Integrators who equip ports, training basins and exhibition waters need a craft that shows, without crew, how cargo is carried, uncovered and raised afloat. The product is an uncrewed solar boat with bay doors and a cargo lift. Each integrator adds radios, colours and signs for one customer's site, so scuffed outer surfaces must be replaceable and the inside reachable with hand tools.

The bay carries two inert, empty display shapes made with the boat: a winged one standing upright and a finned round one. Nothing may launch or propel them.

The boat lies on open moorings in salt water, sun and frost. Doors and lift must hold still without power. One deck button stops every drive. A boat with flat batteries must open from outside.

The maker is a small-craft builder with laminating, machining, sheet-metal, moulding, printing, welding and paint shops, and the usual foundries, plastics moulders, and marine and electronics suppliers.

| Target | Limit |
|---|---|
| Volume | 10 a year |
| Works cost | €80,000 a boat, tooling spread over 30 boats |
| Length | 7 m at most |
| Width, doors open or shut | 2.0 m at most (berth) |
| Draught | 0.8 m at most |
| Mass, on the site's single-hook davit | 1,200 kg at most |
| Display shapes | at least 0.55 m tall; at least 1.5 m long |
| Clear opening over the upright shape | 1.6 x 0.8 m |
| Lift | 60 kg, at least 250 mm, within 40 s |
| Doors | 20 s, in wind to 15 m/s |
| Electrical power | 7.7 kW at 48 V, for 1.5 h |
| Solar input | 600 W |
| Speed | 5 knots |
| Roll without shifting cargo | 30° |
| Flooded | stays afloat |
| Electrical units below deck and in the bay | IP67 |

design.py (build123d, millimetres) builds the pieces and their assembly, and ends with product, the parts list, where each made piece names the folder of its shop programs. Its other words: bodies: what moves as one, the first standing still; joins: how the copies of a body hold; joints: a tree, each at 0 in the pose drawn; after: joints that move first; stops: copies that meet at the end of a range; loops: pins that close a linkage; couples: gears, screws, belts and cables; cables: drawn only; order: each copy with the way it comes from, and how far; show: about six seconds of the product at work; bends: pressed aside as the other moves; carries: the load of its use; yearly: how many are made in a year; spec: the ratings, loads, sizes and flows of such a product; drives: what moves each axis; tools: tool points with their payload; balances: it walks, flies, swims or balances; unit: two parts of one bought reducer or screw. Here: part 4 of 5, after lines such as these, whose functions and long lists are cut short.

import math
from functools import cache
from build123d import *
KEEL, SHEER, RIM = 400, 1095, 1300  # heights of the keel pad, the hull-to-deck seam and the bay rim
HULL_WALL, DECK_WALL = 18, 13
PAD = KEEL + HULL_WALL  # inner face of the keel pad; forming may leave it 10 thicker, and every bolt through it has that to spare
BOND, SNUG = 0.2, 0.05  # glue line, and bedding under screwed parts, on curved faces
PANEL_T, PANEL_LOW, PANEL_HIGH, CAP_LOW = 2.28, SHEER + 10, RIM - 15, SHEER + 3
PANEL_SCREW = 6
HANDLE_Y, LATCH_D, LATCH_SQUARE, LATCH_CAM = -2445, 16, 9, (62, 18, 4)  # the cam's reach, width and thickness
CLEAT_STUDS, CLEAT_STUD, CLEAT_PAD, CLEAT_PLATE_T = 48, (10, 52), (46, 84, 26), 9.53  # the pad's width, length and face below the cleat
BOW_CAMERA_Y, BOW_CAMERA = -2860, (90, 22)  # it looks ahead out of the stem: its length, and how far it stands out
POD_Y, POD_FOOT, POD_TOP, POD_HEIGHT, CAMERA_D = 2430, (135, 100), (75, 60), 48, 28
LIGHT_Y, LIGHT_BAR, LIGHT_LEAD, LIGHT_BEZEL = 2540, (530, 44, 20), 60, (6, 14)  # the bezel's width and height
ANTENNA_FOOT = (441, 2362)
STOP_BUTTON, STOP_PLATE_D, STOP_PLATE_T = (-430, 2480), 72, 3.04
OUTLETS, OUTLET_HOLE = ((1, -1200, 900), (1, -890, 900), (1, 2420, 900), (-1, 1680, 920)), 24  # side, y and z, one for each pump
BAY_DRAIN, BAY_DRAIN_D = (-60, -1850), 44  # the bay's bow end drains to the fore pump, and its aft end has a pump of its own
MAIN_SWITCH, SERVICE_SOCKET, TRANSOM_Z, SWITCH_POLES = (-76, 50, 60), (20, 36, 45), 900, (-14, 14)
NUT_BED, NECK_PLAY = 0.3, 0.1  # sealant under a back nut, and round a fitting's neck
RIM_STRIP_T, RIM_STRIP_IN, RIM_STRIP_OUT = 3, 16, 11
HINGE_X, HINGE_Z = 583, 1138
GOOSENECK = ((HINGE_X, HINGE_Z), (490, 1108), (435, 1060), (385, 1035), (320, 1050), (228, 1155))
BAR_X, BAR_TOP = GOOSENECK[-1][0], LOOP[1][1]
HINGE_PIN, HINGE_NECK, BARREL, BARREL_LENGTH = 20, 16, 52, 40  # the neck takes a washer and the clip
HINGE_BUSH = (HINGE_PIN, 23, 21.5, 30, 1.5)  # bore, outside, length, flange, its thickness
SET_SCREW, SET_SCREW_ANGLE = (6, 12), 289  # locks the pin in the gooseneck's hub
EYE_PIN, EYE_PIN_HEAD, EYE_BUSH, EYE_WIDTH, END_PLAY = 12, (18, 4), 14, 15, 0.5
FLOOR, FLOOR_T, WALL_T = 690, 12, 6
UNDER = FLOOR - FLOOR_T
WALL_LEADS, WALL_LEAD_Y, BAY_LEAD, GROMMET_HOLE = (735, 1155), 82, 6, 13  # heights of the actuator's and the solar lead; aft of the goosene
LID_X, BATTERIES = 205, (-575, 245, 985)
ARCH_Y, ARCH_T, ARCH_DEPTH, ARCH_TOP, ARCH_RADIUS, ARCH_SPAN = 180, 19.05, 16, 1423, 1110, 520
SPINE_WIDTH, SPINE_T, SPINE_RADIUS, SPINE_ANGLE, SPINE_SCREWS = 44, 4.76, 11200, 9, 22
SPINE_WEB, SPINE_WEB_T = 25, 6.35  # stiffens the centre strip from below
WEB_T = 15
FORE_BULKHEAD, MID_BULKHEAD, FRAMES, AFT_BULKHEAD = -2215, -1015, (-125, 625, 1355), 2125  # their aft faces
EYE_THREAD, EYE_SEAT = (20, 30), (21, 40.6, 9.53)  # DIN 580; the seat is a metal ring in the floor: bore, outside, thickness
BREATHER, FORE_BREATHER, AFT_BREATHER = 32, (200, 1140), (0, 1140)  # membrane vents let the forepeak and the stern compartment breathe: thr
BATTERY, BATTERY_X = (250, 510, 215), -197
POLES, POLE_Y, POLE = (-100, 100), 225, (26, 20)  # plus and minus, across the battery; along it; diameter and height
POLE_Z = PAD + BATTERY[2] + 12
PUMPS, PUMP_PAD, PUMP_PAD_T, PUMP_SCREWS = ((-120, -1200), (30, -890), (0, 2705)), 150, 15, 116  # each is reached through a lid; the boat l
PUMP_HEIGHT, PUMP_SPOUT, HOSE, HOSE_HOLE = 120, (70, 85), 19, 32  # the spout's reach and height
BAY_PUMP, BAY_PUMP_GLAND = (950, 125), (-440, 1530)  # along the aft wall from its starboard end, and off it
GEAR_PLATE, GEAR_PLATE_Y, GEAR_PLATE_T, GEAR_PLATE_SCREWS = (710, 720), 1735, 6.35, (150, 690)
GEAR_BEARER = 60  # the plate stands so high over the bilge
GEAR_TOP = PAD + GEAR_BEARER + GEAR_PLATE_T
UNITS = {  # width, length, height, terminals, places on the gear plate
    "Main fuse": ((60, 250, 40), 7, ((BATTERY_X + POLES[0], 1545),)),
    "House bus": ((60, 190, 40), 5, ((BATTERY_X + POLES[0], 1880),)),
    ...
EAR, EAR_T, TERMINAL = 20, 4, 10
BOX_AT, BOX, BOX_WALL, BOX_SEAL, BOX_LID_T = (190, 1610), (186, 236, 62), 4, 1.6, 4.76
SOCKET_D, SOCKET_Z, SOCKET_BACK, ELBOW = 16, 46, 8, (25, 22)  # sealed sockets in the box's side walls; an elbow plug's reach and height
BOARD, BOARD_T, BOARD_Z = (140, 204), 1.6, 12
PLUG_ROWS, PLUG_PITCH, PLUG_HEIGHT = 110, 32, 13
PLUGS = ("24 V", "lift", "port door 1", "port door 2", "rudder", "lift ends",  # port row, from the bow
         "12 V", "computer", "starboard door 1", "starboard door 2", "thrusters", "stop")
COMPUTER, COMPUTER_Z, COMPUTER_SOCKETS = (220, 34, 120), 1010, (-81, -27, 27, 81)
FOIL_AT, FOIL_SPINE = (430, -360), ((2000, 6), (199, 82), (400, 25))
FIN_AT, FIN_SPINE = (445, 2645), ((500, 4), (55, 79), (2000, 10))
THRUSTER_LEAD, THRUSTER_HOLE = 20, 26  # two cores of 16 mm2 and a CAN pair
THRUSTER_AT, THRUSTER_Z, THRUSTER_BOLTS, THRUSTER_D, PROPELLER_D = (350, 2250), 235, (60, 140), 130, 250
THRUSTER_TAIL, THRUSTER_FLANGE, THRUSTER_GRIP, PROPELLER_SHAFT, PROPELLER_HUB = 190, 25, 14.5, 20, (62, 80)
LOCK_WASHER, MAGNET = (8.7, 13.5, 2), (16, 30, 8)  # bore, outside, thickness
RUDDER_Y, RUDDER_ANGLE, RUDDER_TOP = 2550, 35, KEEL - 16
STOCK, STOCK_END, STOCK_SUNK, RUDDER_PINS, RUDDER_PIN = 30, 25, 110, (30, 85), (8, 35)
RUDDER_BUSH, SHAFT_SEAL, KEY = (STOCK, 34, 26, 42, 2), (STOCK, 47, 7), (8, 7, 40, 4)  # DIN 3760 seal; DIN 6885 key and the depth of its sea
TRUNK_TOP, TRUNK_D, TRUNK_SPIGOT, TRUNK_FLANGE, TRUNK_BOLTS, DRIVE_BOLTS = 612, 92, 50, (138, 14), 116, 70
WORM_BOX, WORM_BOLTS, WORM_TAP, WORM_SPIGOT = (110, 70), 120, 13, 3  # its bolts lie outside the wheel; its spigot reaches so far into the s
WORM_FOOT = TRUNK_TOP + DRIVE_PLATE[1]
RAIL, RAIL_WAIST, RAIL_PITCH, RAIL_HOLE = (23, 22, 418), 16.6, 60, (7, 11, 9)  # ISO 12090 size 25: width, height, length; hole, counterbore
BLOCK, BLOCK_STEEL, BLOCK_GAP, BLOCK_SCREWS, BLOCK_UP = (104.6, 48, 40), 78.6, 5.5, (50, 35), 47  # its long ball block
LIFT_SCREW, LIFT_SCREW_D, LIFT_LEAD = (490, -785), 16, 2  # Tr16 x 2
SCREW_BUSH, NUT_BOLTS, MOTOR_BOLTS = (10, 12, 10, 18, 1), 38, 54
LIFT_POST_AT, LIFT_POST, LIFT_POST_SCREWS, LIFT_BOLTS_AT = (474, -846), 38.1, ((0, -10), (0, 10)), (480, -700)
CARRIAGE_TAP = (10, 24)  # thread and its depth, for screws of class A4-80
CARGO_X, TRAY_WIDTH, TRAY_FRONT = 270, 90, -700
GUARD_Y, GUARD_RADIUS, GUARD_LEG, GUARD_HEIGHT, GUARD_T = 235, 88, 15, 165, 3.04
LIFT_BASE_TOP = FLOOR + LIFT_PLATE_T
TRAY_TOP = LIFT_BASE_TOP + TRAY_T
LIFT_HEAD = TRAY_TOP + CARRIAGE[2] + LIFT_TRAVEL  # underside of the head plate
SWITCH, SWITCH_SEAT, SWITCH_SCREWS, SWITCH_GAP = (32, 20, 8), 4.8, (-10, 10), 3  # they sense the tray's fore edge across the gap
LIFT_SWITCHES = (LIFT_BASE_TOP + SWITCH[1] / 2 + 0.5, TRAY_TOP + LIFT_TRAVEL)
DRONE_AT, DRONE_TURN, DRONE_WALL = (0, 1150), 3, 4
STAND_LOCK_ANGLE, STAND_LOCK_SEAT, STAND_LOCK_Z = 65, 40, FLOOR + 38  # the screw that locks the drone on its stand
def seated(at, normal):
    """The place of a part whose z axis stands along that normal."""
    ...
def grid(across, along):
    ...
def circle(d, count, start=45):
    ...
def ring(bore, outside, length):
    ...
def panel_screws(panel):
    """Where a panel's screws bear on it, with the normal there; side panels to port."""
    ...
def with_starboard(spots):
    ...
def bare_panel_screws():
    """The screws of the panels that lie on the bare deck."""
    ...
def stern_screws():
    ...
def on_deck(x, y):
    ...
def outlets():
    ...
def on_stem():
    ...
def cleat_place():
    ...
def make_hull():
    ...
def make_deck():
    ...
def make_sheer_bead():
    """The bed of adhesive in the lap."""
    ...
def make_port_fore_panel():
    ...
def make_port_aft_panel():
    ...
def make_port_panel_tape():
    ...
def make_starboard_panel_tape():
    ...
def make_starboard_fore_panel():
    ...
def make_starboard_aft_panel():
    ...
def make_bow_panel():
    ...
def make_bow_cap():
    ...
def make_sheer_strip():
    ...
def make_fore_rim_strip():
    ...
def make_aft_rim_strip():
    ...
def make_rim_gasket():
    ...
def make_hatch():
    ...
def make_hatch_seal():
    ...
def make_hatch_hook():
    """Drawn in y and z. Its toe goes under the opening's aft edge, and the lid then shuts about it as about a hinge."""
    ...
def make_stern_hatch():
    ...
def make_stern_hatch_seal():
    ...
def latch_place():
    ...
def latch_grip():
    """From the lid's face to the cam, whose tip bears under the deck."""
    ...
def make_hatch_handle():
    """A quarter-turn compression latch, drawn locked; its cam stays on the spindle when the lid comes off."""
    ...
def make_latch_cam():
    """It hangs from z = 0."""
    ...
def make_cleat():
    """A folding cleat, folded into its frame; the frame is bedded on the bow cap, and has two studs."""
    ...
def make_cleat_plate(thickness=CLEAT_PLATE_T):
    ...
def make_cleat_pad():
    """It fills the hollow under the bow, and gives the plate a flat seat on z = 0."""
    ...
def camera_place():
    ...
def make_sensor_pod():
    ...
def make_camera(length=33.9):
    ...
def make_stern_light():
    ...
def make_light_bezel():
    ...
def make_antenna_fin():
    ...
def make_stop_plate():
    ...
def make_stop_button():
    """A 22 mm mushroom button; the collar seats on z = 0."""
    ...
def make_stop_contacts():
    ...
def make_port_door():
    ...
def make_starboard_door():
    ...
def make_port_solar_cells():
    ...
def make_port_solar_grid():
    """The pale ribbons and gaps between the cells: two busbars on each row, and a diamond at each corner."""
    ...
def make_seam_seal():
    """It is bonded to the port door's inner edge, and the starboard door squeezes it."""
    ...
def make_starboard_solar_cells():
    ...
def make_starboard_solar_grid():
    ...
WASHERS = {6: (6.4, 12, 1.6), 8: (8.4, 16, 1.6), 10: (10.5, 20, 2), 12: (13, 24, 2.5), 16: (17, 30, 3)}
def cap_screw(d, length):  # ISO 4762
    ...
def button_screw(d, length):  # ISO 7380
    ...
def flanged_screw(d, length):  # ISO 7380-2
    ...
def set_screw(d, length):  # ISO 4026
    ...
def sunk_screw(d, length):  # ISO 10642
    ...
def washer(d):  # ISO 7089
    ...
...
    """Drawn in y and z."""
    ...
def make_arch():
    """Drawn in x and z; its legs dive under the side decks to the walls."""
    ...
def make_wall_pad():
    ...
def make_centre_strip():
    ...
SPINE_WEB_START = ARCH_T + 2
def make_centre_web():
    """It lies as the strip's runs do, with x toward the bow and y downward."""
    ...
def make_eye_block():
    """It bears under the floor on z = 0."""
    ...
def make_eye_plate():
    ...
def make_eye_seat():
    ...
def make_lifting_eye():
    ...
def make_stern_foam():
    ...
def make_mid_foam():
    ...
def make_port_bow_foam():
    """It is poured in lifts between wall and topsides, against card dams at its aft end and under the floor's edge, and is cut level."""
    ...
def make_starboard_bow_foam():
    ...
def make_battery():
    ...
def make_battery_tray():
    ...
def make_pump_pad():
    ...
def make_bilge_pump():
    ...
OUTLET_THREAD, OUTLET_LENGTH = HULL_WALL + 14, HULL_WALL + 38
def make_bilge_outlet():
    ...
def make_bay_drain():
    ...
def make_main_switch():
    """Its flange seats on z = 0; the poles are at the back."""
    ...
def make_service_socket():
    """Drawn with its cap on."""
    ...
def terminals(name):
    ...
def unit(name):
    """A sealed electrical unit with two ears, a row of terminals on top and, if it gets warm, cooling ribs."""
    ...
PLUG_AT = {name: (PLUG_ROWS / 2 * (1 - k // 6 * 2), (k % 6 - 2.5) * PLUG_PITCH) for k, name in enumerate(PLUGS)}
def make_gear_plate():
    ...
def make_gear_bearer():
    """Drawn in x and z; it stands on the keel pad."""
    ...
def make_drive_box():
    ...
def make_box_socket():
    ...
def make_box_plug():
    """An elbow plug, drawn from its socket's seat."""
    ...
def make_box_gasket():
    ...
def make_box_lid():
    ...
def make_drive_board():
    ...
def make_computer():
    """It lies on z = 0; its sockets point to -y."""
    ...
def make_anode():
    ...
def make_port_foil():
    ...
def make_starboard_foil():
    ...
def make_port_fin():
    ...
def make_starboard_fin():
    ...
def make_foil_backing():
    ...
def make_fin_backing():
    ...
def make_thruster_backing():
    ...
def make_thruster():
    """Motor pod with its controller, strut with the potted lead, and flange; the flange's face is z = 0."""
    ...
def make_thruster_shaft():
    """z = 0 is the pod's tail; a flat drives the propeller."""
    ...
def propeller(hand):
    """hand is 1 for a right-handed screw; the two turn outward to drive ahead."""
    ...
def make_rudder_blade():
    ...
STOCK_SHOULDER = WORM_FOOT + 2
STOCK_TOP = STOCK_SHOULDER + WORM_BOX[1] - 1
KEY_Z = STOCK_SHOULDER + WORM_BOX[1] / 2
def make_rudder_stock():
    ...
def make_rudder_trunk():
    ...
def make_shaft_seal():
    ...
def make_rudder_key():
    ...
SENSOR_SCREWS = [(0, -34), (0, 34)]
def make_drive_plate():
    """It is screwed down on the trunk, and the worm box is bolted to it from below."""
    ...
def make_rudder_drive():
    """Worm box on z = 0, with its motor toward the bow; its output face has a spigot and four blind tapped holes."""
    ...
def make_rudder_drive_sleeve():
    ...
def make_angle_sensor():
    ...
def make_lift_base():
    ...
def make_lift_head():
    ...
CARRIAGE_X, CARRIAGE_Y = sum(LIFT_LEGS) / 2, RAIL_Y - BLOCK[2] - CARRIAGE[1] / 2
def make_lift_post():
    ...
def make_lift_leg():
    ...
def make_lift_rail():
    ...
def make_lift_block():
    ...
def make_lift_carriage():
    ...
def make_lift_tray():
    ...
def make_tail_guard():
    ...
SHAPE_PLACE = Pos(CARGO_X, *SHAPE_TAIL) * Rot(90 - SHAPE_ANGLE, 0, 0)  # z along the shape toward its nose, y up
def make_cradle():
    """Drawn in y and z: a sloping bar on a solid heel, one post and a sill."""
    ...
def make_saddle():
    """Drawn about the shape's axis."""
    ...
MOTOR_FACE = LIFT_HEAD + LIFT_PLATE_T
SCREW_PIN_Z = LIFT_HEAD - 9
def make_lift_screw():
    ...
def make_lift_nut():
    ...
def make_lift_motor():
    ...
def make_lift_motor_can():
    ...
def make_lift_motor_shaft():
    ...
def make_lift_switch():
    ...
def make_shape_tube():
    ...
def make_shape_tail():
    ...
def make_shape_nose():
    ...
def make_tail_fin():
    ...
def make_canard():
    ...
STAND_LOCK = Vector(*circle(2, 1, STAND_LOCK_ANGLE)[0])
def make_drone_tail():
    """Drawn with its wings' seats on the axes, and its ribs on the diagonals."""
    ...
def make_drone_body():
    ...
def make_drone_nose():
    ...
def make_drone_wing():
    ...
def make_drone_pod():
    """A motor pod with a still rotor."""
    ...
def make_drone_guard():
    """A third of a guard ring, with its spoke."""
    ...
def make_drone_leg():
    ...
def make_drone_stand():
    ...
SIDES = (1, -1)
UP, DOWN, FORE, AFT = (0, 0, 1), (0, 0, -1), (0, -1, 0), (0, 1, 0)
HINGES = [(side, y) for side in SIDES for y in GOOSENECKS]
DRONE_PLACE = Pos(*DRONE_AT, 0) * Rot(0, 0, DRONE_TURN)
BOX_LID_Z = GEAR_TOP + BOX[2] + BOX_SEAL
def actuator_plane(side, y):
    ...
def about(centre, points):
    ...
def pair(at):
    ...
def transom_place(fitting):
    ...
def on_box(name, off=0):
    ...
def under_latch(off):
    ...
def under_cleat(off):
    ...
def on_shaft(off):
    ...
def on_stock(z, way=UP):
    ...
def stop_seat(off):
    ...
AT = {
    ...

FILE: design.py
    **{name: [DRONE_PLACE * seated(STAND_LOCK * (STAND_LOCK_SEAT + off) + Vector(0, 0, STAND_LOCK_Z), STAND_LOCK)] for name, off in (("Drone lock washer", 0), ("Drone lock screw", WASHERS[6][2]))},
    "Panel screw": [seated(p + n * 0.02, n) for p, n in with_starboard(panel_screws("aft")) + bare_panel_screws()],
    "Stern hatch screw": [seated(p + n * 0.02, n) for p, n in stern_screws()],
    "Latch nut": [under_latch(PANEL_T + NUT_BED)],
    "Latch washer": [under_latch(latch_grip() + LATCH_CAM[2])],
    "Latch screw": [under_latch(latch_grip() + LATCH_CAM[2] + WASHERS[6][2])],
    "Cleat washer": under_cleat(0),
    "Cleat nut": under_cleat(WASHERS[10][2]),
    "Rim strip": [Pos(0, 0, RIM), Pos(0, 0, RIM + RIM_STRIP_T) * Rot(0, 180, 0)],
}


def copies(name, piece):
    return [place * piece for place in AT[name]]


if __name__ == "__main__":
    assembly = Compound(children=[
        make_hull(),  # Hull-1
        *copies("Stringer", make_stringer()),  # Stringer
        crosswise(FORE_BULKHEAD) * make_fore_bulkhead(),  # Fore bulkhead-1
        make_port_chock(),  # Port chock-1
        make_starboard_chock(),  # Starboard chock-1
        crosswise(MID_BULKHEAD) * make_mid_bulkhead(),  # Mid bulkhead-1
        crosswise(FRAMES[0]) * make_fore_frame(),  # Fore frame-1
        crosswise(FRAMES[1]) * make_mid_frame(),  # Mid frame-1
        crosswise(FRAMES[2]) * make_aft_frame(),  # Aft frame-1
        crosswise(AFT_BULKHEAD) * make_aft_bulkhead(),  # Aft bulkhead-1
        Pos(*pair(FOIL_AT)[0], KEEL) * make_port_foil(),  # Port foil-1
        Pos(*pair(FOIL_AT)[1], KEEL) * make_starboard_foil(),  # Starboard foil-1
        *copies("Foil backing", make_foil_backing()),  # Foil backing
        *copies("Foil bolt", sunk_screw(12, 70)),  # Foil bolt
        Pos(*pair(FIN_AT)[0], KEEL) * make_port_fin(),  # Port fin-1
        Pos(*pair(FIN_AT)[1], KEEL) * make_starboard_fin(),  # Starboard fin-1
        *copies("Fin backing", make_fin_backing()),  # Fin backing
        *copies("Fin bolt", sunk_screw(10, 60)),  # Fin bolt
        *copies("Thruster", make_thruster()),  # Thruster
        *copies("Thruster shaft", make_thruster_shaft()),  # Thruster shaft
        on_shaft(2)[0] * propeller(-1),  # Port propeller-1
        on_shaft(2)[1] * propeller(1),  # Starboard propeller-1
        *copies("Propeller washer", ring(8.4, 24, 4)),  # Propeller washer
        *copies("Lock washer", ring(*LOCK_WASHER)),  # Lock washer
        *copies("Propeller screw", cap_screw(8, 20)),  # Propeller screw
        *copies("Thruster backing", make_thruster_backing()),  # Thruster backing
        *copies("Thruster bolt", cap_screw(10, 55)),  # Thruster bolt
        Pos(0, RUDDER_Y, 0) * make_rudder_trunk(),  # Rudder trunk-1
        *copies("Trunk bolt", sunk_screw(8, 45)),  # Trunk bolt
        *copies("Rudder bush", bush(*RUDDER_BUSH)),  # Rudder bush
        *copies("Rudder seal", make_shaft_seal()),  # Rudder seal
        Pos(0, RUDDER_Y, 0) * make_rudder_stock(),  # Rudder stock-1
        Pos(0, RUDDER_Y, RUDDER_TOP) * make_rudder_blade(),  # Rudder blade-1
        *copies("Anode", make_anode()),  # Anode
        *copies("Anode screw", cap_screw(6, 16)),  # Anode screw
        *copies("Rudder pin", spring_pin(*RUDDER_PIN)),  # Rudder pin
        Location(Plane((STOCK_END / 2 - KEY[3], RUDDER_Y, KEY_Z), UP, (1, 0, 0))) * make_rudder_key(),  # Rudder key-1
        Pos(0, RUDDER_Y, TRUNK_TOP) * make_drive_plate(),  # Drive plate-1
        *copies("Drive plate screw", sunk_screw(8, 25)),  # Drive plate screw
        Pos(0, RUDDER_Y, WORM_FOOT) * make_rudder_drive(),  # Rudder drive-1
        Pos(0, RUDDER_Y, STOCK_SHOULDER) * make_rudder_drive_sleeve(),  # Rudder drive sleeve-1
        *copies("Rudder drive bolt", cap_screw(8, 20)),  # Rudder drive bolt
        on_stock(STOCK_TOP + 1) * ring(8.4, 36, 3),  # Stock washer-1
        on_stock(STOCK_TOP + 4 + LOCK_WASHER[2]) * cap_screw(8, 20),  # Stock screw-1
        on_stock(STOCK_TOP + 4) * ring(*MAGNET),  # Angle magnet-1
        Pos(0, RUDDER_Y, WORM_FOOT + WORM_BOX[1]) * make_angle_sensor(),  # Angle sensor-1
        *copies("Angle sensor screw", cap_screw(4, 12)),  # Angle sensor screw
        *copies("Eye block", make_eye_block()),  # Eye block
        *copies("Eye plate", make_eye_plate()),  # Eye plate
        *copies("Eye block bolt", cap_screw(10, 45)),  # Eye block bolt
        *copies("Eye seat", make_eye_seat()),  # Eye seat
        *copies("Lifting eye", make_lifting_eye()),  # Lifting eye
        *copies("Stern foam", make_stern_foam()),  # Stern foam
        *copies("Mid foam", make_mid_foam()),  # Mid foam
        *copies("Battery", make_battery_tray()),  # Battery tray
        *copies("Battery", make_battery()),  # Battery
        *copies("Battery screw", cap_screw(8, 25)),  # Battery screw
        *copies("Pump pad", make_pump_pad()),  # Pump pad
        *copies("Bilge pump", make_bilge_pump()),  # Bilge pump
        *copies("Pump screw", cap_screw(5, 16)),  # Pump screw
        *copies("Bilge outlet", make_bilge_outlet()),  # Bilge outlet
        *copies("Outlet nut", back_nut(OUTLET_HOLE - 1, 34, 7)),  # Outlet nut
        *copies("Gear bearer", make_gear_bearer()),  # Gear bearer
        Pos(0, GEAR_PLATE_Y, PAD + GEAR_BEARER) * make_gear_plate(),  # Gear plate-1
        *copies("Gear plate screw", cap_screw(8, 25)),  # Gear plate screw
        *copies("Main fuse", unit("Main fuse")),  # Main fuse
        *copies("Main switch", make_main_switch()),  # Main switch
        *copies("Switch nut", back_nut(MAIN_SWITCH[1], 60, 8)),  # Switch nut
        *copies("Service socket", make_service_socket()),  # Service socket
        *copies("Service nut", back_nut(SERVICE_SOCKET[1], 46, 7)),  # Service nut
        Pos(*BAY_DRAIN, FLOOR) * make_bay_drain(),  # Bay drain-1
        *copies("Floor gland", gland(16, 8)),  # Floor gland
        *copies("House bus", unit("House bus")),  # House bus
        *copies("Contactor", unit("Contactor")),  # Contactor
        *copies("Drive bus", unit("Drive bus")),  # Drive bus
        *copies("Service relay", unit("Service relay")),  # Service relay
        *copies("Solar tracker", unit("Solar tracker")),  # Solar tracker
        *copies("Drive converter", unit("Drive converter")),  # Drive converter
        *copies("House converter", unit("House converter")),  # House converter
        *copies("Gear screw", cap_screw(5, 12)),  # Gear screw
        Pos(*BOX_AT, GEAR_TOP) * make_drive_box(),  # Drive box-1
        *copies("Board insert", insert(3, 6)),  # Board insert
        *copies("Lid insert", insert(4, 8)),  # Lid insert
        Pos(*BOX_AT, GEAR_TOP + BOARD_Z) * make_drive_board(),  # Drive board-1
        *copies("Board screw", cap_screw(3, 10)),  # Board screw
        Pos(*BOX_AT, GEAR_TOP + BOX[2] - 0.2) * make_box_gasket(),  # Box gasket-1
        Pos(*BOX_AT, BOX_LID_Z) * make_box_lid(),  # Box lid-1
        *copies("Box lid screw", cap_screw(4, 16)),  # Box lid screw
        *copies("Box socket", make_box_socket()),  # Box socket
        *copies("Socket nut", back_nut(SOCKET_D, 19, 3)),  # Socket nut
        *copies("Box plug", make_box_plug()),  # Box plug
        *copies("Thruster gland", gland(32, THRUSTER_LEAD + 1)),  # Thruster gland
        *copies("Small gland", gland(16, 8)),  # Small gland
        *copies("Large gland", gland(25, 15)),  # Large gland
        *copies("Breather", make_breather()),  # Breather
        Pos(0, 0, COMPUTER_Z) * crosswise(FORE_BULKHEAD - WEB_T) * make_computer(),  # Computer-1
        *copies("Computer screw", cap_screw(6, 16)),  # Computer screw
        Pos(0, 0, UNDER) * make_fore_floor(),  # Fore floor-1
        Pos(0, 0, UNDER) * make_aft_floor(),  # Aft floor-1
        *copies("Backing plate", make_backing_plate()),  # Backing plate
        *copies("Lid gasket", make_lid_gasket()),  # Lid gasket
        *copies("Floor lid", make_floor_lid()),  # Floor lid
        *copies("Floor lid screw", button_screw(6, 18)),  # Floor lid screw
        make_port_wall(),  # Port wall-1
        make_starboard_wall(),  # Starboard wall-1
        make_aft_wall(),  # Aft wall-1
        make_port_bow_foam(),  # Port bow foam-1
        make_starboard_bow_foam(),  # Starboard bow foam-1
        *copies("Grommet", make_grommet()),  # Grommet
        *copies("Hose grommet", make_grommet(HOSE_HOLE, HOSE + 6)),  # Hose grommet
        *copies("Wall vent", make_wall_vent()),  # Wall vent
        *copies("Wall pad", make_wall_pad()),  # Wall pad
        crosswise(ARCH_Y) * make_arch(),  # Arch-1
        *copies("Arch screw", cap_screw(6, 35)),  # Arch screw
        make_centre_strip(),  # Centre strip-1
        SPINE_PLANE.location * Pos(SPINE_WEB_START, (SPINE_T + SPINE_WEB) / 2 + 2 * SNUG, 0) * make_centre_web(),  # Centre web-1
        *copies("Centre strip screw", button_screw(6, 20)),  # Centre strip screw
        *copies("Hinge foot", make_hinge_foot()),  # Hinge foot
        *copies("Hinge cheek", make_hinge_cheek()),  # Hinge cheek
        *copies("Hinge post", make_hinge_post()),  # Hinge post
        *copies("Post screw", sunk_screw(10, 30)),  # Post screw
        *copies("Hinge bolt", cap_screw(10, 40)),  # Hinge bolt
        *copies("Hinge bush", bush(*HINGE_BUSH)),  # Hinge bush
        *copies("Actuator", make_actuator()),  # Actuator
        *copies("Actuator rod", make_actuator_rod()),  # Actuator rod
        *copies("Eye bush", ring(EYE_PIN + 0.05, EYE_BUSH, EYE_WIDTH)),  # Eye bush
        *copies("Base pin", make_base_pin()),  # Base pin
        *copies("Base clip", e_clip(EYE_PIN)),  # Base clip
        *copies("Gooseneck", make_gooseneck()),  # Gooseneck
        *copies("Door bar", make_door_bar()),  # Door bar
        *copies("Door loop", make_door_loop()),  # Door loop
        *copies("Door tie", make_door_tie()),  # Door tie
        *copies("Hinge pin", make_hinge_pin()),  # Hinge pin
        *copies("Hinge set screw", set_screw(*SET_SCREW)),  # Hinge set screw
        *copies("Hinge washer", washer(HINGE_NECK)),  # Hinge washer
        *copies("Hinge clip", e_clip(HINGE_NECK)),  # Hinge clip
        *copies("Crank pin", make_crank_pin()),  # Crank pin
        *copies("Crank clip", e_clip(EYE_PIN)),  # Crank clip
        swung(1) * make_port_door(),  # Port door-1
        swung(-1) * make_starboard_door(),  # Starboard door-1
        *copies("Door screw", sunk_screw(5, 20)),  # Door screw
        swung(1) * make_port_solar_cells(),  # Port solar cells-1
        swung(1) * make_port_solar_grid(),  # Port solar ribbons-1
        swung(-1) * make_starboard_solar_cells(),  # Starboard solar cells-1
        swung(-1) * make_starboard_solar_grid(),  # Starboard solar ribbons-1
        swung(1) * make_seam_seal(),  # Seam seal-1
        Pos(0, 0, FLOOR) * make_lift_base(),  # Lift base-1
        *copies("Lift leg", make_lift_leg()),  # Lift leg
        *copies("Lift rail", make_lift_rail()),  # Lift rail
        *copies("Lift block", make_lift_block()),  # Lift block
        *copies("Rail screw", cap_screw(6, 25)),  # Rail screw
        Pos(*LIFT_POST_AT, LIFT_BASE_TOP) * make_lift_post(),  # Lift post-1
        *copies("Lift base screw", sunk_screw(8, 25)),  # Lift base screw
        *copies("Lift bolt", sunk_screw(10, 40)),  # Lift bolt
        Pos(*LIFT_SCREW, LIFT_BASE_TOP) * bush(*SCREW_BUSH),  # Screw bush-1
        *copies("Lift switch", make_lift_switch()),  # Lift switch
        *copies("Lift switch screw", cap_screw(3, 10)),  # Lift switch screw
        Pos(0, 0, LIFT_BASE_TOP) * make_lift_tray(),  # Lift tray-1
        Pos(CARRIAGE_X, CARRIAGE_Y, TRAY_TOP) * make_lift_carriage(),  # Lift carriage-1
        *copies("Block screw", cap_screw(6, 45)),  # Block screw
        *copies("Carriage screw", sunk_screw(CARRIAGE_TAP[0], 40)),  # Carriage screw
        Location(Plane.YZ.offset(CARGO_X)) * make_cradle(),  # Cradle-1
        *copies("Saddle", make_saddle()),  # Saddle
        Pos(CARGO_X + GUARD_RADIUS + GUARD_T / 2, GUARD_Y - GUARD_LEG, TRAY_TOP) * Rot(0, 0, 90) * make_tail_guard(),  # Tail guard-1
        Pos(*LIFT_SCREW, TRAY_TOP) * make_lift_nut(),  # Lift nut-1
        *copies("Lift nut screw", cap_screw(5, 20)),  # Lift nut screw
        Pos(*LIFT_SCREW, 0) * make_lift_screw(),  # Lead screw-1
        Pos(0, 0, LIFT_HEAD) * make_lift_head(),  # Lift head-1
        *copies("Lift head screw", cap_screw(8, 25)),  # Lift head screw
        Pos(*LIFT_SCREW, MOTOR_FACE) * make_lift_motor(),  # Lift gearbox-1
        Pos(*LIFT_SCREW, MOTOR_FACE) * make_lift_motor_can(),  # Lift motor-1
        Pos(*LIFT_SCREW, 0) * make_lift_motor_shaft(),  # Lift motor shaft-1
        *copies("Lift motor screw", cap_screw(5, 20)),  # Lift motor screw
        seated((LIFT_SCREW[0] - 10, LIFT_SCREW[1], SCREW_PIN_Z), (1, 0, 0)) * spring_pin(4, 20),  # Lead screw pin-1
        make_fore_bead(),  # Fore bead-1
        make_aft_bead(),  # Aft bead-1
        make_sheer_bead(),  # Sheer bead-1
        make_deck(),  # Deck-1
        make_sheer_strip(),  # Sheer strip-1
        make_port_panel_tape(),  # Port panel tape-1
        make_starboard_panel_tape(),  # Starboard panel tape-1
        make_port_fore_panel(),  # Port fore panel-1
        make_port_aft_panel(),  # Port aft panel-1
        make_starboard_fore_panel(),  # Starboard fore panel-1
        make_starboard_aft_panel(),  # Starboard aft panel-1
        make_bow_panel(),  # Bow panel-1
        make_bow_cap(),  # Bow cap-1
        *copies("Panel screw", flanged_screw(PANEL_SCREW, 16)),  # Panel screw
        *copies("Rim strip", make_fore_rim_strip()),  # Fore rim strip
        *copies("Rim strip", make_aft_rim_strip()),  # Aft rim strip
        Pos(0, 0, RIM + RIM_STRIP_T) * make_rim_gasket(),  # Rim gasket-1
        make_hatch_seal(),  # Hatch seal-1
        make_hatch(),  # Hatch-1
        Location(Plane.YZ) * make_hatch_hook(),  # Hatch hook-1
        make_stern_hatch_seal(),  # Stern hatch seal-1
        make_stern_hatch(),  # Stern hatch-1
        *copies("Stern hatch screw", flanged_screw(PANEL_SCREW, 16)),  # Stern hatch screw
        latch_place() * make_hatch_handle(),  # Hatch handle-1
        *copies("Latch nut", back_nut(LATCH_D, 21, 5)),  # Latch nut
        latch_place() * Pos(0, 0, -latch_grip()) * make_latch_cam(),  # Latch cam-1
        *copies("Latch washer", washer(6)),  # Latch washer
        *copies("Latch screw", cap_screw(6, 12)),  # Latch screw
        cleat_place() * make_cleat(),  # Cleat-1
        cleat_place() * Pos(0, 0, -CLEAT_PAD[2]) * make_cleat_pad(),  # Cleat pad-1
        cleat_place() * Pos(0, 0, -CLEAT_PAD[2] - CLEAT_PLATE_T) * make_cleat_plate(),  # Cleat plate-1
        *copies("Cleat washer", washer(10)),  # Cleat washer
        *copies("Cleat nut", lock_nut(10, 16, 8.4, 11.4)),  # Cleat nut
        seated(on_stem() - Vector(0, BOW_CAMERA[1] + 4, 0), FORE) * make_camera(BOW_CAMERA[0]),  # Bow camera-1
        make_sensor_pod(),  # Sensor pod-1
        camera_place() * make_camera(),  # Camera-1
        make_stern_light(),  # Stern light-1
        make_light_bezel(),  # Light bezel-1
        make_antenna_fin(),  # Antenna fin-1
        stop_seat(0) * make_stop_plate(),  # Stop plate-1
        stop_seat(STOP_PLATE_T) * make_stop_button(),  # Stop button-1
        stop_seat(0) * make_stop_contacts(),  # Stop contacts-1
        SHAPE_PLACE * make_shape_tube(),  # Shape tube-1
        SHAPE_PLACE * make_shape_tail(),  # Shape tail-1
        SHAPE_PLACE * make_shape_nose(),  # Shape nose-1
        *copies("Tail fin", make_tail_fin()),  # Tail fin
        *copies("Canard", make_canard()),  # Canard
        *copies("Cradle screw", cap_screw(6, 35)),  # Cradle screw
        Pos(*DRONE_AT, FLOOR) * make_drone_stand(),  # Drone stand-1
        *copies("Drone stand screw", sunk_screw(6, 20)),  # Drone stand screw
        DRONE_PLACE * Rot(0, 0, 45) * make_drone_tail(),  # Drone tail-1
        DRONE_PLACE * make_drone_body(),  # Drone body-1
        DRONE_PLACE * make_drone_nose(),  # Drone nose-1
        *copies("Drone wing", make_drone_wing()),  # Drone wing
        *copies("Drone pod", make_drone_pod()),  # Drone pod
        *copies("Drone guard", make_drone_guard()),  # Drone guard
        *copies("Drone leg", make_drone_leg()),  # Drone leg
        *copies("Drone lock washer", washer(6)),  # Drone lock washer
        *copies("Drone lock screw", cap_screw(6, 35)),  # Drone lock screw
    ])


# A hose is drawn at its bore and ends at the spigot; it is pushed over that and has two clips
LANES = {"door 1": (500, 575), "door 2": (515, 583), "solar 1": (500, 612), "solar 2": (530, 612), "lift": (LIFT_GLANDS["lift"][0], 592), "lift ends": (LIFT_GLANDS["lift ends"][0], 602),
         "computer": (404, 602), "pump": (402, 592), "antenna": (446, 594), "camera": (482, 594)}  # x and z in the frames' cable ways
RED, BLACK, GREY = "red rubber", "black rubber", "grey rubber"
SIDE_DROP = WALL_X + 38  # leads go down behind the bay wall at this x


def xyz(vector):
    return [round(c, 3) for c in vector]


def lead(d, finish, *corners):
    """A cable along these corners, rounded to 3.4 diameters; a corner is a point on the hull, or (body, point)."""
    bodies, points = zip(*((c[0], Vector(c[1])) if isinstance(c, tuple) and isinstance(c[0], str) else ("hull", Vector(c)) for c in corners))
    ways = [(b - a).normalized() for a, b in zip(points, points[1:])]
    through = [[bodies[0], xyz(points[0]), xyz(ways[0])]]
    for body, point, before, after in zip(bodies[1:], points[1:], ways, ways[1:]):
        reach = max(3.4 * d * math.tan(math.radians(before.get_angle(after)) / 2), d)
        through += [[body, xyz(point - before * reach), xyz(before)], [body, xyz(point + after * reach), xyz(after)]]
    return {"d": d, "finish": finish, "through": [*through, [bodies[-1], xyz(points[-1]), xyz(ways[-1])]]}


def terminal(name, k, copy=0):
    x, y = UNITS[name][2][copy]
    return x, y + terminals(name)[k], GEAR_TOP + UNITS[name][0][2] + TERMINAL


def plug(name):
    """The top of that elbow plug, outside the drive box."""
    return tuple((on_box(name, ELBOW[0]) * Pos(ELBOW[1], 0, 0)).position)

def pigtail(name):
    """From the board's socket to the back of the one in the wall."""
    x, y = about(BOX_AT, [PLUG_AT[name]])[0]
    return lead(5, BLACK, (x, y, GEAR_TOP + BOARD_Z + BOARD_T + PLUG_HEIGHT), (x, y, GEAR_TOP + SOCKET_Z), on_box(name, -SOCKET_BACK).position)


def hop(d, finish, a, b, z):
    return lead(d, finish, a, (*a[:2], z), (*b[:2], z), b)


def to_lane(start, lane, y, side=1):
    """Up from a terminal, across through the stringer, and along the lane to y."""
    x, z = LANES[lane]
    return start, (*start[:2], z), (side * x, start[1], z), (side * x, y, z)


def aft_through(start, gland_name, y, straight=2020):
    """Up from a terminal, into line with its gland by the y called straight, and through the aft bulkhead to y."""
    x, z, _ = AFT_GLANDS[gland_name]
    return start, (*start[:2], z), (x, straight, z), (x, y, z)


def to_transom(start, gland_name, end, straight=2020):
    """Through the aft bulkhead, up between the foam blocks, and aft to the back of a fitting."""
    *corners, foot = aft_through(start, gland_name, AFT_BULKHEAD + 60, straight)
    return *corners, foot, (*foot[:2], TRANSOM_Z), (end * Pos(0, 0, -90)).position, end.position


def door_leads(k):
    side, y = HINGES[k]
    door, number, way = ("port door", "starboard door")[side < 0], k % 2 + 1, y + WALL_LEAD_Y
    (low, high), case = WALL_LEADS, actuator_plane(side, y).from_local_coords
    feed = plug(f"{door} {number}") if side < 0 else terminal("Service relay", number - 1)
    motor = lead(BAY_LEAD, RED, *to_lane(feed, f"door {number}", way, side), (side * SIDE_DROP, way, LANES[f"door {number}"][1]), (side * SIDE_DROP, way, low),
                 (side * (HINGE_X - 62), way, low), (f"actuator {k + 1}", case((-44, side * 62, 42))), (f"actuator {k + 1}", case((-44, side * 25, 42))))
    start, normal = solar_exits()[k % 2]
    along = [start + normal * BOND, start - normal * 60, *(Vector(x, start.Y, z) for x, z in ((BAR_X + 26, BAR_TOP - 70), *GOOSENECK[:1:-1]))]
    solar = lead(BAY_LEAD, RED, *to_lane(terminal("Solar tracker", k % 2, side < 0), f"solar {number}", way + 30, side), (side * SIDE_DROP, way + 30, LANES[f"solar {number}"][1]),
                 (side * SIDE_DROP, way + 30, low + 100), (side * SIDE_DROP, way, high - 100), (side * SIDE_DROP, way, high), (side * (HINGE_X - 15), way, high),
                 *((door, (swung(side) * Pos(side * p.X, p.Y, p.Z)).position) for p in (Vector(GOOSENECK[1][0], start.Y + 25, GOOSENECK[1][1]), *along[::-1])))
    return motor, solar


def computer_socket(k):
    """The last corners of a lead that rises into that socket."""
    x, y, z = COMPUTER_SOCKETS[k], FORE_BULKHEAD - WEB_T - COMPUTER[1] / 2 + 3, COMPUTER_Z - COMPUTER[2] / 2 - TERMINAL
    return (x, y - 60, z - 75), (x, y, z - 30), (x, y, z)


def to_computer(name):
    """From the mid bulkhead to the computer's socket."""
    (lane_x, lane_z), (x, z, _), (fore_x, fore_z, _) = LANES[name], MID_GLANDS[name], FORE_GLANDS[name]
    return ((lane_x, MID_BULKHEAD + 170, lane_z), (x, MID_BULKHEAD + 70, z), (x, MID_BULKHEAD - 70, z), (fore_x, FORE_BULKHEAD + 90, fore_z), (fore_x, FORE_BULKHEAD - 89, fore_z),
            *computer_socket(list(FORE_GLANDS).index(name)))


def hose(k, *corners):
    p, n = outlets()[k]
    return lead(HOSE, GREY, (AT["Bilge pump"][k] * Pos(PUMP_SPOUT[0], 0, PUMP_SPOUT[1])).position, *corners, p - n * (OUTLET_LENGTH + 82), p - n * OUTLET_LENGTH)


def down_to_pump(k, z):
    top = (AT["Bilge pump"][k] * Pos(0, 0, PUMP_HEIGHT)).position
    return (top.X, top.Y, z), top


def pole(k, battery, end):
    return BATTERY_X + POLES[k], BATTERIES[battery] + end * (POLE_Y + POLE[0] / 2), POLE_Z


def switch_pole(k):
    return transom_place(MAIN_SWITCH) * Pos(SWITCH_POLES[k], 0, -MAIN_SWITCH[2] - TERMINAL)


SPOUT_Z, WORM_Z, MAINS = PAD + PUMP_PAD_T + PUMP_SPOUT[1], WORM_FOOT + WORM_BOX[1] / 2, 14  # the main cables are 50 mm2
POD_FLOOR, ANTENNA_FLOOR, LIGHT_FLOOR = (on_deck(*at)[0].Z for at in ((0, POD_Y), ANTENNA_FOOT, (LIGHT_LEAD, LIGHT_Y)))
SWITCH_X, BOW_CAMERA_TAIL = LIFT_POST_AT[0], on_stem() + Vector(0, BOW_CAMERA[0] - BOW_CAMERA[1] - 4, 0)
CABLES = [
    *(lead(MAINS, finish, pole(k, battery, 1), pole(k, battery + 1, -1)) for k, finish in enumerate((RED, BLACK)) for battery in (0, 1)),
    *(lead(MAINS, finish, pole(k, 2, 1), *([(pole(k, 2, 1)[0], end[1], POLE_Z)] * k), (*end[:2], POLE_Z), end) for k, finish in enumerate((RED, BLACK)) for end in [terminal("Main fuse", k)]),
    lead(MAINS, RED, *to_transom(terminal("Main fuse", 5), "switch in", switch_pole(0))),
    lead(MAINS, RED, *to_transom(terminal("House bus", 0), "switch out", switch_pole(1))),
    hop(MAINS, BLACK, terminal("Main fuse", 6), terminal("House bus", 1), 662),
    hop(MAINS, RED, terminal("House bus", 3), terminal("Contactor", 1), 612),
    hop(MAINS, RED, terminal("Contactor", 0), terminal("Drive bus", 1), 612),
    hop(MAINS, BLACK, terminal("House bus", 4), terminal("Drive bus", 2), 662),
    *(hop(7, BLACK, terminal("Solar tracker", 2, k), terminal("Main fuse", 2 + k), 569) for k in (0, 1)),
    hop(7, BLACK, terminal("House bus", 2), terminal("House converter", 5), 621),
    hop(9, BLACK, terminal("Drive bus", 0), terminal("Drive converter", 1), 570),
    lead(11, BLACK, *to_transom(terminal("Service relay", 5), "service", transom_place(SERVICE_SOCKET) * Pos(0, 0, -SERVICE_SOCKET[2]))),
    hop(7, BLACK, terminal("Service relay", 4), terminal("Main fuse", 4), 601),
    *(hop(BAY_LEAD, RED, plug(f"port door {k}"), terminal("Service relay", 4 - k), 646 + 6 * k) for k in (1, 2)),
    *map(pigtail, PLUGS),
    hop(7.5, BLACK, terminal("Drive converter", 0), plug("24 V"), 668),
    hop(7, BLACK, terminal("House converter", 0), plug("12 V"), 578),
    hop(6, GREY, plug("thrusters"), terminal("Drive bus", 5), 650),
    hop(6, GREY, plug("stop"), terminal("Contactor", 2), 632),
    lead(6, GREY, *aft_through(terminal("Contactor", 3), "stop", 2150), (AFT_GLANDS["stop"][0], 2150, 1090), (stop_seat(0) * Pos(0, 0, -130)).position, (stop_seat(0) * Pos(0, 0, -44)).position),
    lead(5, GREY, *((transom_place(SERVICE_SOCKET) * Pos(0, 12, -SERVICE_SOCKET[2] - off)).position for off in (0, 50)), (SERVICE_SOCKET[0], 2888, 1085), (-250, 2880, 1085),
         *((stop_seat(0) * Pos(10, 0, z)).position for z in (-100, -44))),
    *(lead(THRUSTER_LEAD, BLACK, *aft_through(start, name, AFT_BULKHEAD + 25, start[1]), (x, y, AFT_GLANDS[name][1]), (x, y, THRUSTER_Z + THRUSTER_D / 2))
      for start, name, (x, y) in zip((terminal("Drive bus", 3), terminal("Drive bus", 4)), ("port thruster", "starboard thruster"), pair(THRUSTER_AT))),
    lead(7, BLACK, *aft_through(plug("rudder"), "rudder", 2220), (WORM_BOX[0] / 2 - 10, 2310, WORM_Z), (WORM_BOX[0] / 2 - 10, RUDDER_Y - WORM_BOX[0] / 2 - 130, WORM_Z)),
    lead(4, GREY, (WORM_BOX[0] / 2 - 10, RUDDER_Y - 110, WORM_Z + 32), (WORM_BOX[0] / 2 - 10, RUDDER_Y - 110, 755), (0, RUDDER_Y, 755), (0, RUDDER_Y, WORM_FOOT + WORM_BOX[1] + 30)),
    *(cable for k in range(4) for cable in door_leads(k)),
    lead(7, RED, *to_lane(plug("lift"), "lift", LIFT_GLANDS["lift"][1]), (*LIFT_GLANDS["lift"], MOTOR_FACE + 80), (LIFT_SCREW[0] - 20.5, LIFT_SCREW[1] - 20.5, MOTOR_FACE + 80)),
    lead(4, BLACK, *to_lane(plug("lift ends"), "lift ends", SWITCH_Y), (LANES["lift ends"][0], SWITCH_Y, LIFT_SWITCHES[1]), (SWITCH_X - SWITCH[0] / 2, SWITCH_Y, LIFT_SWITCHES[1])),
    lead(4, BLACK, *((SWITCH_X + x, SWITCH_Y, LIFT_SWITCHES[k]) for x, k in ((SWITCH[0] / 2, 1), (36, 1), (36, 0), (SWITCH[0] / 2, 0)))),
    lead(7, GREY, *to_lane(plug("computer"), "computer", 0)[:3], *to_computer("computer")),
    lead(6, BLACK, (*ANTENNA_FOOT, ANTENNA_FLOOR + 6), (*ANTENNA_FOOT, 1100), (85, 2330, 1100), (85, 2330, LANES["antenna"][1]), (LANES["antenna"][0], 2310, LANES["antenna"][1]), *to_computer("antenna")),
    lead(6, GREY, (-4, POD_Y + 12, POD_FLOOR + 21), (-4, POD_Y - 3, POD_FLOOR + 6), (-4, POD_Y - 3, 1130), (98, 2360, 1130), (98, 2360, LANES["camera"][1]), (LANES["camera"][0], 2340, LANES["camera"][1]),
         *to_computer("camera")),
    lead(4, GREY, (5, POD_Y + 12, POD_FLOOR + 19), (5, POD_Y, POD_FLOOR + 7), (5, POD_Y, 1180), (LIGHT_LEAD, LIGHT_Y, 1180), (LIGHT_LEAD, LIGHT_Y, LIGHT_FLOOR + SNUG)),
    lead(6, BLACK, *to_lane(terminal("House converter", 1), "pump", MID_BULKHEAD + 170), (MID_GLANDS["pump"][0], MID_BULKHEAD + 70, MID_GLANDS["pump"][1]),
         (MID_GLANDS["pump"][0], MID_BULKHEAD - 70, MID_GLANDS["pump"][1]), *down_to_pump(0, MID_GLANDS["pump"][1])),
    lead(6, BLACK, *to_lane(terminal("House converter", 2), "pump", PUMPS[1][1], -1), *down_to_pump(1, LANES["pump"][1])),
    lead(6, BLACK, *aft_through(terminal("House converter", 3), "pump", 2550), *down_to_pump(2, 578)),
    lead(6, BLACK, terminal("House converter", 4), (*terminal("House converter", 4)[:2], 626), (*BAY_PUMP_GLAND, 626), (*BAY_PUMP_GLAND, 840), *down_to_pump(3, 840)),
    lead(6, GREY, BOW_CAMERA_TAIL, BOW_CAMERA_TAIL + Vector(0, 80, 0), *computer_socket(3)),
    hose(0, (400, PUMPS[0][1], SPOUT_Z), (550, PUMPS[0][1], 690)),
    hose(1, (490, PUMPS[1][1], SPOUT_Z), (605, PUMPS[1][1], 660)),
    hose(2, (170, PUMPS[2][1], SPOUT_Z), *((x, OUTLETS[2][1], z) for x, z in ((270, SPOUT_Z), (540, SPOUT_Z), (625, 640)))),
    hose(3, hose_seat().offset(78).origin),
]


# ================================================================ the product
ASA, AL, MARINE, CAST, STEEL = "ASA", "aluminium 6061-T6", "aluminium 5052-H32", "aluminium A356", "stainless steel 316"
HULL_GREY, GLOSS, PANEL_GREY, ARM_GREY, DARK = "#343a3b plastic", "#1d1e20 paint", "#4f4d4a paint", "#5b5a54 paint", "#17191a paint"
MADE = {
    (ASA, HULL_GREY): ("Hull",),
    (ASA, "#1d1e20 plastic"): ("Deck", "Fore rim strip", "Aft rim strip"),
    (ASA, "#20272a plastic"): ("Port wall", "Starboard wall", "Aft wall", "Fore floor", "Aft floor", "Fore bulkhead", "Mid bulkhead", "Aft bulkhead", "Fore frame", "Mid frame", "Aft frame",
                               "Stringer", "Battery tray", "Pump pad", "Gear bearer"),
    (MARINE, PANEL_GREY): ("Port fore panel", "Port aft panel", "Starboard fore panel", "Starboard aft panel", "Bow panel", "Bow cap"),
    (MARINE, GLOSS): ("Port door", "Starboard door", "Hatch", "Hatch hook", "Stern hatch", "Tail guard", "Centre strip", "Centre web", "Stop plate"),
    (MARINE, "#20272a paint"): ("Floor lid",),
    (MARINE, "aluminium"): ("Box lid", "Gear plate"),
    (AL, ARM_GREY): ("Gooseneck", "Door bar", "Door loop", "Door tie", "Hinge foot", "Hinge cheek", "Arch"),
    (AL, DARK): ("Hinge post", "Lift post", "Lift leg", "Lift base", "Lift head", "Lift tray", "Cradle", "Saddle"),
    (AL, "aluminium"): ("Backing plate", "Foil backing", "Fin backing", "Thruster backing", "Wall pad", "Eye block", "Eye plate", "Eye seat", "Cleat plate", "Rudder trunk", "Drive plate",
                        "Lift carriage", "Drone stand"),
    (CAST, DARK): ("Port foil", "Starboard foil", "Port fin", "Starboard fin", "Rudder blade"),
    (STEEL, "stainless steel"): ("Hinge pin", "Crank pin", "Base pin", "Rudder stock"),
    ("PA12", "white plastic"): ("Drone tail", "Drone body", "Drone wing", "Drone leg", "Port chock", "Starboard chock", "Cleat pad"),
    ("PA12", "#8b8e8c paint"): ("Drone pod", "Drone guard"),
    ("PA12", "#3c4041 paint"): ("Drone nose", "Sensor pod", "Drive box"),
    ("ABS", "#8a8c8b plastic"): ("Shape tube", "Shape tail", "Shape nose"),
    ("ABS", "#c2545e plastic"): ("Tail fin", "Canard"),
    ("foam", "pale yellow foam"): ("Stern foam", "Mid foam"),
    ("foam", "black foam"): ("Lid gasket",),
    ("rubber EPDM", BLACK): ("Box gasket",),
    ("FR4", "green"): ("Drive board",)}
# Every screw is A4 and is set in thread lock; one that passes a shell or a bulkhead is set in sealant, and so are the rudder's stock and pins in the blade. Neither is drawn
STANDARD = {
    "ISO4762 M10x55": ("Thruster bolt",), "ISO4762 M10x45": ("Eye block bolt",), "ISO4762 M10x40": ("Hinge bolt",),
    "ISO4762 M8x25": ("Gear plate screw", "Lift head screw", "Battery screw"), "ISO4762 M8x20": ("Propeller screw", "Stock screw", "Rudder drive bolt"),
    "ISO4762 M6x45": ("Block screw",), "ISO4762 M6x25": ("Rail screw",), "ISO4762 M5x16": ("Pump screw",), "ISO4026 M6x12": ("Hinge set screw",), "ISO4762 M6x12": ("Latch screw",),
    "ISO4762 M6x35": ("Arch screw", "Cradle screw", "Drone lock screw"), "ISO4762 M6x16": ("Computer screw", "Anode screw"), "ISO4762 M5x20": ("Lift nut screw", "Lift motor screw"),
    "ISO4762 M5x12": ("Gear screw",), "ISO4762 M4x16": ("Box lid screw",), "ISO4762 M4x12": ("Angle sensor screw",), "ISO4762 M3x10": ("Board screw", "Lift switch screw"),
    "ISO7380 M6x20": ("Centre strip screw",), "ISO7380 M6x18": ("Floor lid screw",), "ISO10642 M12x70": ("Foil bolt",), "ISO10642 M10x60": ("Fin bolt",),
    "ISO10642 M10x40": ("Lift bolt", "Carriage screw"), "ISO10642 M10x30": ("Post screw",), "ISO10642 M8x45": ("Trunk bolt",), "ISO10642 M8x25": ("Lift base screw", "Drive plate screw"),
    "ISO10642 M6x20": ("Drone stand screw",), "ISO10642 M5x20": ("Door screw",), "ISO7089 M10": ("Cleat washer",), "ISO7089 M6": ("Drone lock washer", "Latch washer"),
    "ISO7089 M16": ("Hinge washer",), "ISO7040 M10": ("Cleat nut",), "DIN6799 12": ("Hinge clip",), "DIN6799 9": ("Base clip", "Crank clip")}


def bought(name, material, finish, grams, *threads):
    return {"bought": name, "material": material, "finish": finish, "grams": grams, **({"threads": list(threads)} if threads else {})}


def thread(male, d, pitch, start, end, x=0, y=0):
    return {"male": male, "d": d, "pitch": pitch, "from": [x, y, start], "to": [x, y, end]}


def bush_name(bore, outside, length, flange, _):
    return f"flanged plain bush {bore} x {outside} x {length}, flange {flange}, acetal"


ACTUATOR = "electric linear actuator 24 V 2.8 A, 2000 N, 11 mm/s, stroke 150, 20:1 gear, self-locking screw, Hall counter, end switches, plug-in lead, IP67"
THRUSTER = "electric pod thruster, brushless direct drive 48 V 3 kW, 20 N m, 1500 rpm, water-cooled CAN controller in the pod, thrust bearings, double seals, anode, potted lead"
WORM_DRIVE = "worm gear motor 24 V 2.7 A, 50:1 self-locking after a 24:1 spur stage, 60 N m, 2.5 rpm, hollow shaft 25, plug-in lead"
LIFT_MOTOR = "flat planetary gear motor 24 V 3.4 A, 10:1, 1.8 N m, 300 rpm, thrust bearing, Hall counter, plug-in lead"
LEAD_SCREW = "self-locking lead screw Tr16 x 2 with flanged bronze nut"
PROFILE_RAIL = f"profile rail and carriage 25, long, {RAIL[2]} long, 32.7 kN, stainless"
SOLAR = "flexible solar laminate 350 W, 35 V, silicon cells with tinned ribbons"  # the ribbons lie in the laminate and are drawn on it
BUSH = ("acetal (POM)", "dark grey plastic")
BOUGHT = {
    "Board insert": {"bought": "INSERT M3x6"},
    "Lid insert": {"bought": "INSERT M4x8"},
    "Sheer strip": bought("EPDM sheer strip 24 x 4, joined to a ring", "rubber EPDM", "#2a2f30 rubber", 1600),
    "Rim gasket": bought("hollow EPDM gasket 16 x 12, joined to a ring", "rubber EPDM", BLACK, 1100),
    "Seam seal": bought("hollow EPDM edge seal 11 x 14", "rubber EPDM", BLACK, 380),
    **{f"{side} panel tape": bought("acrylic foam bonding tape 3 thick, cut to the panel", "foam", "black foam", 700) for side in ("Port", "Starboard")},
    "Sheer bead": bought("gap-filling methacrylate adhesive, one bed", "rubber", BLACK, 1700),
    **{f"{side} bow foam": bought("two-part polyurethane flotation foam, closed cell, 32 kg/m3, poured", "foam", "pale yellow foam", 2900) for side in ("Port", "Starboard")},
    "Hatch seal": bought("EPDM foam tape 11 x 3", "foam", "black foam", 6),
    "Stern hatch seal": bought("EPDM foam tape 24 x 3", "foam", "black foam", 18),
    **{name: bought("polyurethane adhesive sealant, one bead", "rubber", BLACK, grams) for name, grams in (("Fore bead", 150), ("Aft bead", 260))},
    "Grommet": bought("rubber grommet for a 6 lead and a 13 hole in a 6 wall", "rubber EPDM", BLACK, 2),
    "Wall vent": bought("oval vent cap for a 13 hole", "PA6", "#3c4041 plastic", 4),
    "Hose grommet": bought("rubber grommet for a 25 hose and a 32 hole in a 6 wall", "rubber EPDM", BLACK, 6),
    **{name: bought("flanged button screw ISO 7380-2 M6 x 16, A4", STEEL, "stainless steel", 5.4, thread(True, PANEL_SCREW, 1, 0, -16)) for name in ("Panel screw", "Stern hatch screw")},
    "Anode": bought("zinc disc anode 50 x 14 for an M6 screw", "zinc", "zinc steel", 135),
    "Lock washer": bought("wedge lock washer pair M8, A4", STEEL, "stainless steel", 1.2),
    "Rudder pin": bought("slotted spring pin ISO 8752 8 x 35, A4", STEEL, "stainless steel", 8),
    "Lead screw pin": bought("slotted spring pin ISO 8752 4 x 20, stainless", "stainless steel 304", "stainless steel", 1.2),
    "Thruster": bought(THRUSTER, "aluminium", DARK, 14900),
    "Thruster shaft": bought(THRUSTER, STEEL, "stainless steel", 500, thread(False, 8, 1.25, PROPELLER_HUB[1] + 1, PROPELLER_HUB[1] - 23)),
    "Port propeller": bought("three-blade propeller 250 x 190, left hand", "aluminium", DARK, 800),
    "Starboard propeller": bought("three-blade propeller 250 x 190, right hand", "aluminium", DARK, 800),
    "Propeller washer": bought("shaft end washer 8.4 x 24 x 4, A4", STEEL, "stainless steel", 12),
    "Stock washer": bought("shaft end washer 8.4 x 36 x 3, A4", STEEL, "stainless steel", 23),
    "Rudder bush": bought(bush_name(*RUDDER_BUSH), *BUSH, 9),
    "Hinge bush": bought(bush_name(*HINGE_BUSH), *BUSH, 3.8),
    "Screw bush": bought(bush_name(*SCREW_BUSH), *BUSH, 0.7),
    "Eye bush": bought("plain bush 12 x 14 x 15, acetal", *BUSH, 0.8),
    "Rudder seal": bought("rotary shaft seal 30 x 47 x 7, type AS, nbr", "rubber", BLACK, 16),
    "Rudder key": bought("parallel key DIN6885 A 8 x 7 x 40, steel C45", "steel C45", "bright steel", 17),
    "Rudder drive": bought(WORM_DRIVE, "aluminium", "grey paint", 4800, *(thread(False, 4, 0.7, WORM_BOX[1], WORM_BOX[1] - 12, x, y) for x, y in SENSOR_SCREWS),
                           *(thread(False, 8, 1.25, 0, WORM_TAP, x, y) for x, y in circle(WORM_BOLTS, 4))),
    "Rudder drive sleeve": bought(WORM_DRIVE, "steel", "bright steel", 400),
    "Angle sensor": bought("absolute magnetic angle sensor 5 V, 12 bit, potted, IP67", "PBT", "black plastic", 60),
    "Angle magnet": bought("ring magnet 30 x 16 x 8, magnetised across, neodymium", "neodymium", "nickel", 30),
    "Lifting eye": bought("eye bolt DIN580 M20, 1200 kg, stainless A4", STEEL, "stainless steel", 440, thread(True, EYE_THREAD[0], 2.5, 0, -EYE_THREAD[1])),
    "Battery": bought("lithium iron phosphate battery 48 V 100 Ah with protection, thermistors and shunt, IP67", "aluminium", "dark blue paint", 53000),
    "Bilge pump": bought("submersible bilge pump 12 V 30 W, 40 l/min, with level switch and non-return valve, IP67", "ABS", "white plastic", 550),
    "Bilge outlet": bought("skin fitting 19", "PA6", "black plastic", 18, thread(True, OUTLET_HOLE - 1, 1.5, 2 - HULL_WALL, -OUTLET_THREAD)),
    "Outlet nut": bought("back nut for a skin fitting 19", "PA6", "black plastic", 5, thread(False, OUTLET_HOLE - 1, 1.5, 0, 7)),
    "Bay drain": bought("floor drain 38 with grating", "PA6", "black plastic", 16),
    "Main fuse": bought("two-pole fuse block 60 V with a 200 A main fuse and three ways of 20 A, IP67", "PBT", "black plastic", 850),
    "Main switch": bought("panel-mount battery isolator switch 60 V 250 A, IP67", "PBT", "red plastic", 350, thread(True, MAIN_SWITCH[1], 1.5, 2 - HULL_WALL, -40)),
    "Switch nut": bought("back nut M50 x 1.5", "PA6", "black plastic", 11, thread(False, MAIN_SWITCH[1], 1.5, 0, 8)),
    "Service socket": bought("four-pole panel socket 60 V 25 A with screw cap, IP68", "PA6", "black plastic", 90, thread(True, SERVICE_SOCKET[1], 1.5, 2 - HULL_WALL, -40)),
    "Service nut": bought("back nut M36 x 1.5", "PA6", "black plastic", 7, thread(False, SERVICE_SOCKET[1], 1.5, 0, 7)),
    "Service relay": bought("four-pole changeover relay 24 V 10 A in a junction box, IP67", "PBT", "black plastic", 350),
    "House bus": bought("fused two-pole distributor 60 V 200 A, five ways, IP67", "PBT", "black plastic", 700),
    "Drive bus": bought("fused two-pole distributor 60 V 200 A, six ways, with CAN tee, IP67", "PBT", "black plastic", 800),
    "Contactor": bought("sealed contactor 200 A, 12 V coil, with precharge, IP67", "PBT", "black plastic", 600),
    "Solar tracker": bought("step-up solar charge controller 50 V in, 48 V 10 A out, plug-in leads, IP67", "aluminium", "blue paint", 700),
    "Box socket": bought("panel socket M16, eight poles of 6 A, with flying lead, IP67", "brass", "nickel", 22, thread(True, SOCKET_D, 1, 0, SOCKET_D)),
    "Socket nut": bought("thin nut M16 x 1", "brass", "nickel", 3, thread(False, SOCKET_D, 1, 0, 3)),
    "Box plug": bought("field-wired elbow plug M16, eight poles of 6 A, IP67", "PA6", "black plastic", 20, thread(False, SOCKET_D, 1, SOCKET_D / 2, SOCKET_D)),
    "Drive converter": bought("isolated DC-DC converter 48 V to 24 V 20 A, IP67", "aluminium", "aluminium", 950),
    "House converter": bought("isolated DC-DC converter 48 V to 12 V 15 A, fused outputs, IP67", "aluminium", "aluminium", 650),
    "Computer": bought("sealed computer 12 V 15 W with attitude sensor, satellite receiver, radios and transponder, IP67", "aluminium", "black paint", 1500),
    **{name: bought("cable gland M16 x 1.5", "PA6", "grey plastic", 8, thread(True, 16, 1.5, 0, -8)) for name in ("Small gland", "Floor gland")},
    "Large gland": bought("cable gland M25 x 1.5", "PA6", "grey plastic", 20, thread(True, 25, 1.5, 0, -8)),
    "Thruster gland": bought("cable gland M32 x 1.5", "PA6", "grey plastic", 36, thread(True, 32, 1.5, 0, -8)),
    "Breather": bought("screw-in membrane vent M32 x 1.5 with its seal, 16 l/min at 12 mbar, IP68", "PC", "black plastic", 20, thread(True, BREATHER, 1.5, 0, -10)),
    "Actuator": bought(ACTUATOR, "aluminium", DARK, 1500),
    "Actuator rod": bought(ACTUATOR, STEEL, "#3a3c3d paint", 450),
    **{f"{side} solar cells": bought(SOLAR, "silicon in ETFE", "#39424d plastic", 3800) for side in ("Port", "Starboard")},
    **{f"{side} solar ribbons": bought(SOLAR, "tinned copper in ETFE", "#c4c8c6 plastic", 400) for side in ("Port", "Starboard")},
    "Lift rail": bought(PROFILE_RAIL, "stainless steel 420", "ground steel", 1340),
    "Lift block": bought(PROFILE_RAIL, "stainless steel 420", "ground steel", 690, *(thread(False, 6, 1, BLOCK[2], BLOCK[2] - 8, x, y) for x, y in grid(*BLOCK_SCREWS))),
    "Lift switch": bought("inductive limit switch 24 V, 5 mm range on all metals, IP67", "PBT", "black plastic", 15),
    "Lead screw": bought(LEAD_SCREW, STEEL, "stainless steel", 560),
    "Lift nut": bought(LEAD_SCREW, "bronze", "bronze", 250),
    "Lift gearbox": bought(LIFT_MOTOR, "aluminium", "#2b2a26 paint", 750, *(thread(False, 5, 0.8, 0, 12, x, y) for x, y in circle(MOTOR_BOLTS, 4))),
    "Lift motor": bought(LIFT_MOTOR, "steel", "aluminium", 550),
    "Lift motor shaft": bought(LIFT_MOTOR, "steel", "bright steel", 160),
    "Hatch handle": bought("quarter-turn compression latch with T-handle, sealed, stainless", STEEL, "#2b2c2d paint", 190,
                           thread(True, LATCH_D, 1, 0, -12), thread(False, 6, 1, *(off - latch_grip() - LATCH_CAM[2] for off in (0.5, 12.5)))),
    "Latch cam": bought("latch cam 62, stainless", STEEL, "stainless steel", 38),
    "Latch nut": bought("thin nut M16 x 1, stainless", STEEL, "stainless steel", 7, thread(False, LATCH_D, 1, 0, 5)),
    "Cleat": bought("folding cleat 80 with two M10 studs, stainless", STEEL, "stainless steel", 170, *(thread(True, CLEAT_STUD[0], 1.5, -20, -CLEAT_STUD[1], 0, side * CLEAT_STUDS / 2) for side in SIDES)),
    "Bow camera": bought("through-hull marine camera 12 V 3 W, wide angle, IP68", "aluminium", "black paint", 120),
    "Antenna fin": bought("fin antenna for satellite navigation and radio", "ABS", "#8b8e8c plastic", 80),
    "Camera": bought("marine camera 12 V 3 W with light switch output", "aluminium", "black paint", 50),
    "Light bezel": bought("rubber edging for the light bar", "rubber EPDM", BLACK, 110),
    "Stern light": bought("flexible LED light bar 12 V 6 W", "PVC", "#dcdedd plastic", 480),
    "Stop button": bought("emergency stop button 22 mm, 40 mm head, twist release", "PA6", "red plastic", 28, thread(True, 22, 1.5, -0.5, -13)),
    "Stop contacts": bought("fixing ring with 2 NC contact blocks for a 22 mm button", "PA6", "grey plastic", 32, thread(False, 22, 1.5, 0, -12))}


def named(name, *numbers):
    """These copies of a piece, or all of them."""
    return [f"{name}-{k}" for k in numbers or range(1, len(AT.get(name, [0])) + 1)]


def each(*names):
    return [copy for name in names for copy in named(name)]


def joined(kind, firsts, seconds):
    """Joins the first copies to the second, which share them out in order."""
    return [[copy, seconds[k * len(seconds) // len(firsts)], kind] for k, copy in enumerate(firsts)]


def put(names, way=None, travel=0, then=()):
    """The way is told from the piece's place outward; then are its further moves."""
    if then:
        return [{"put": names, "path": [xyz(Vector(way).normalized() * travel), *map(xyz, then)]}]
    return [{"put": names, **({"from": xyz(way), "travel": round(travel)} if way else {})}]


def in_turn(names, way, travel):
    return [step for name in names for step in put([name], way, travel)]


def along_axis(name, travel, *numbers, axis=UP, then=()):
    """Each copy goes in along its own axis; those that share a direction go in one step."""
    steps = {}
    for copy in named(name, *numbers):
        place = AT[name][int(copy.split("-")[1]) - 1]
        steps.setdefault(tuple(xyz((place * Pos(axis)).position - place.position)), []).append(copy)
    return [step for way, names in steps.items() for step in put(names, way, travel, then)]


def aside(name, steps, way, travel, then=()):
    """A group that is built on the bench and then put in."""
    return [{"group": name, "steps": steps}, *put([f"@{name}"], way, travel, then)]


def door_body(k):
    side, two = ("Port", "Starboard")[k], (2 * k + 1, 2 * k + 2)
    frames = [copy for name in ("Gooseneck", "Door bar", "Door tie", "Hinge pin", "Hinge set screw", "Hinge washer", "Hinge clip", "Crank pin", "Crank clip") for copy in named(name, *two)]
    return [*each(f"{side} door", f"{side} solar cells", f"{side} solar ribbons"), *frames, *named("Door loop")[4 * k:4 * k + 4], *named("Door screw")[12 * k:12 * k + 12], *each("Seam seal")[k:]]
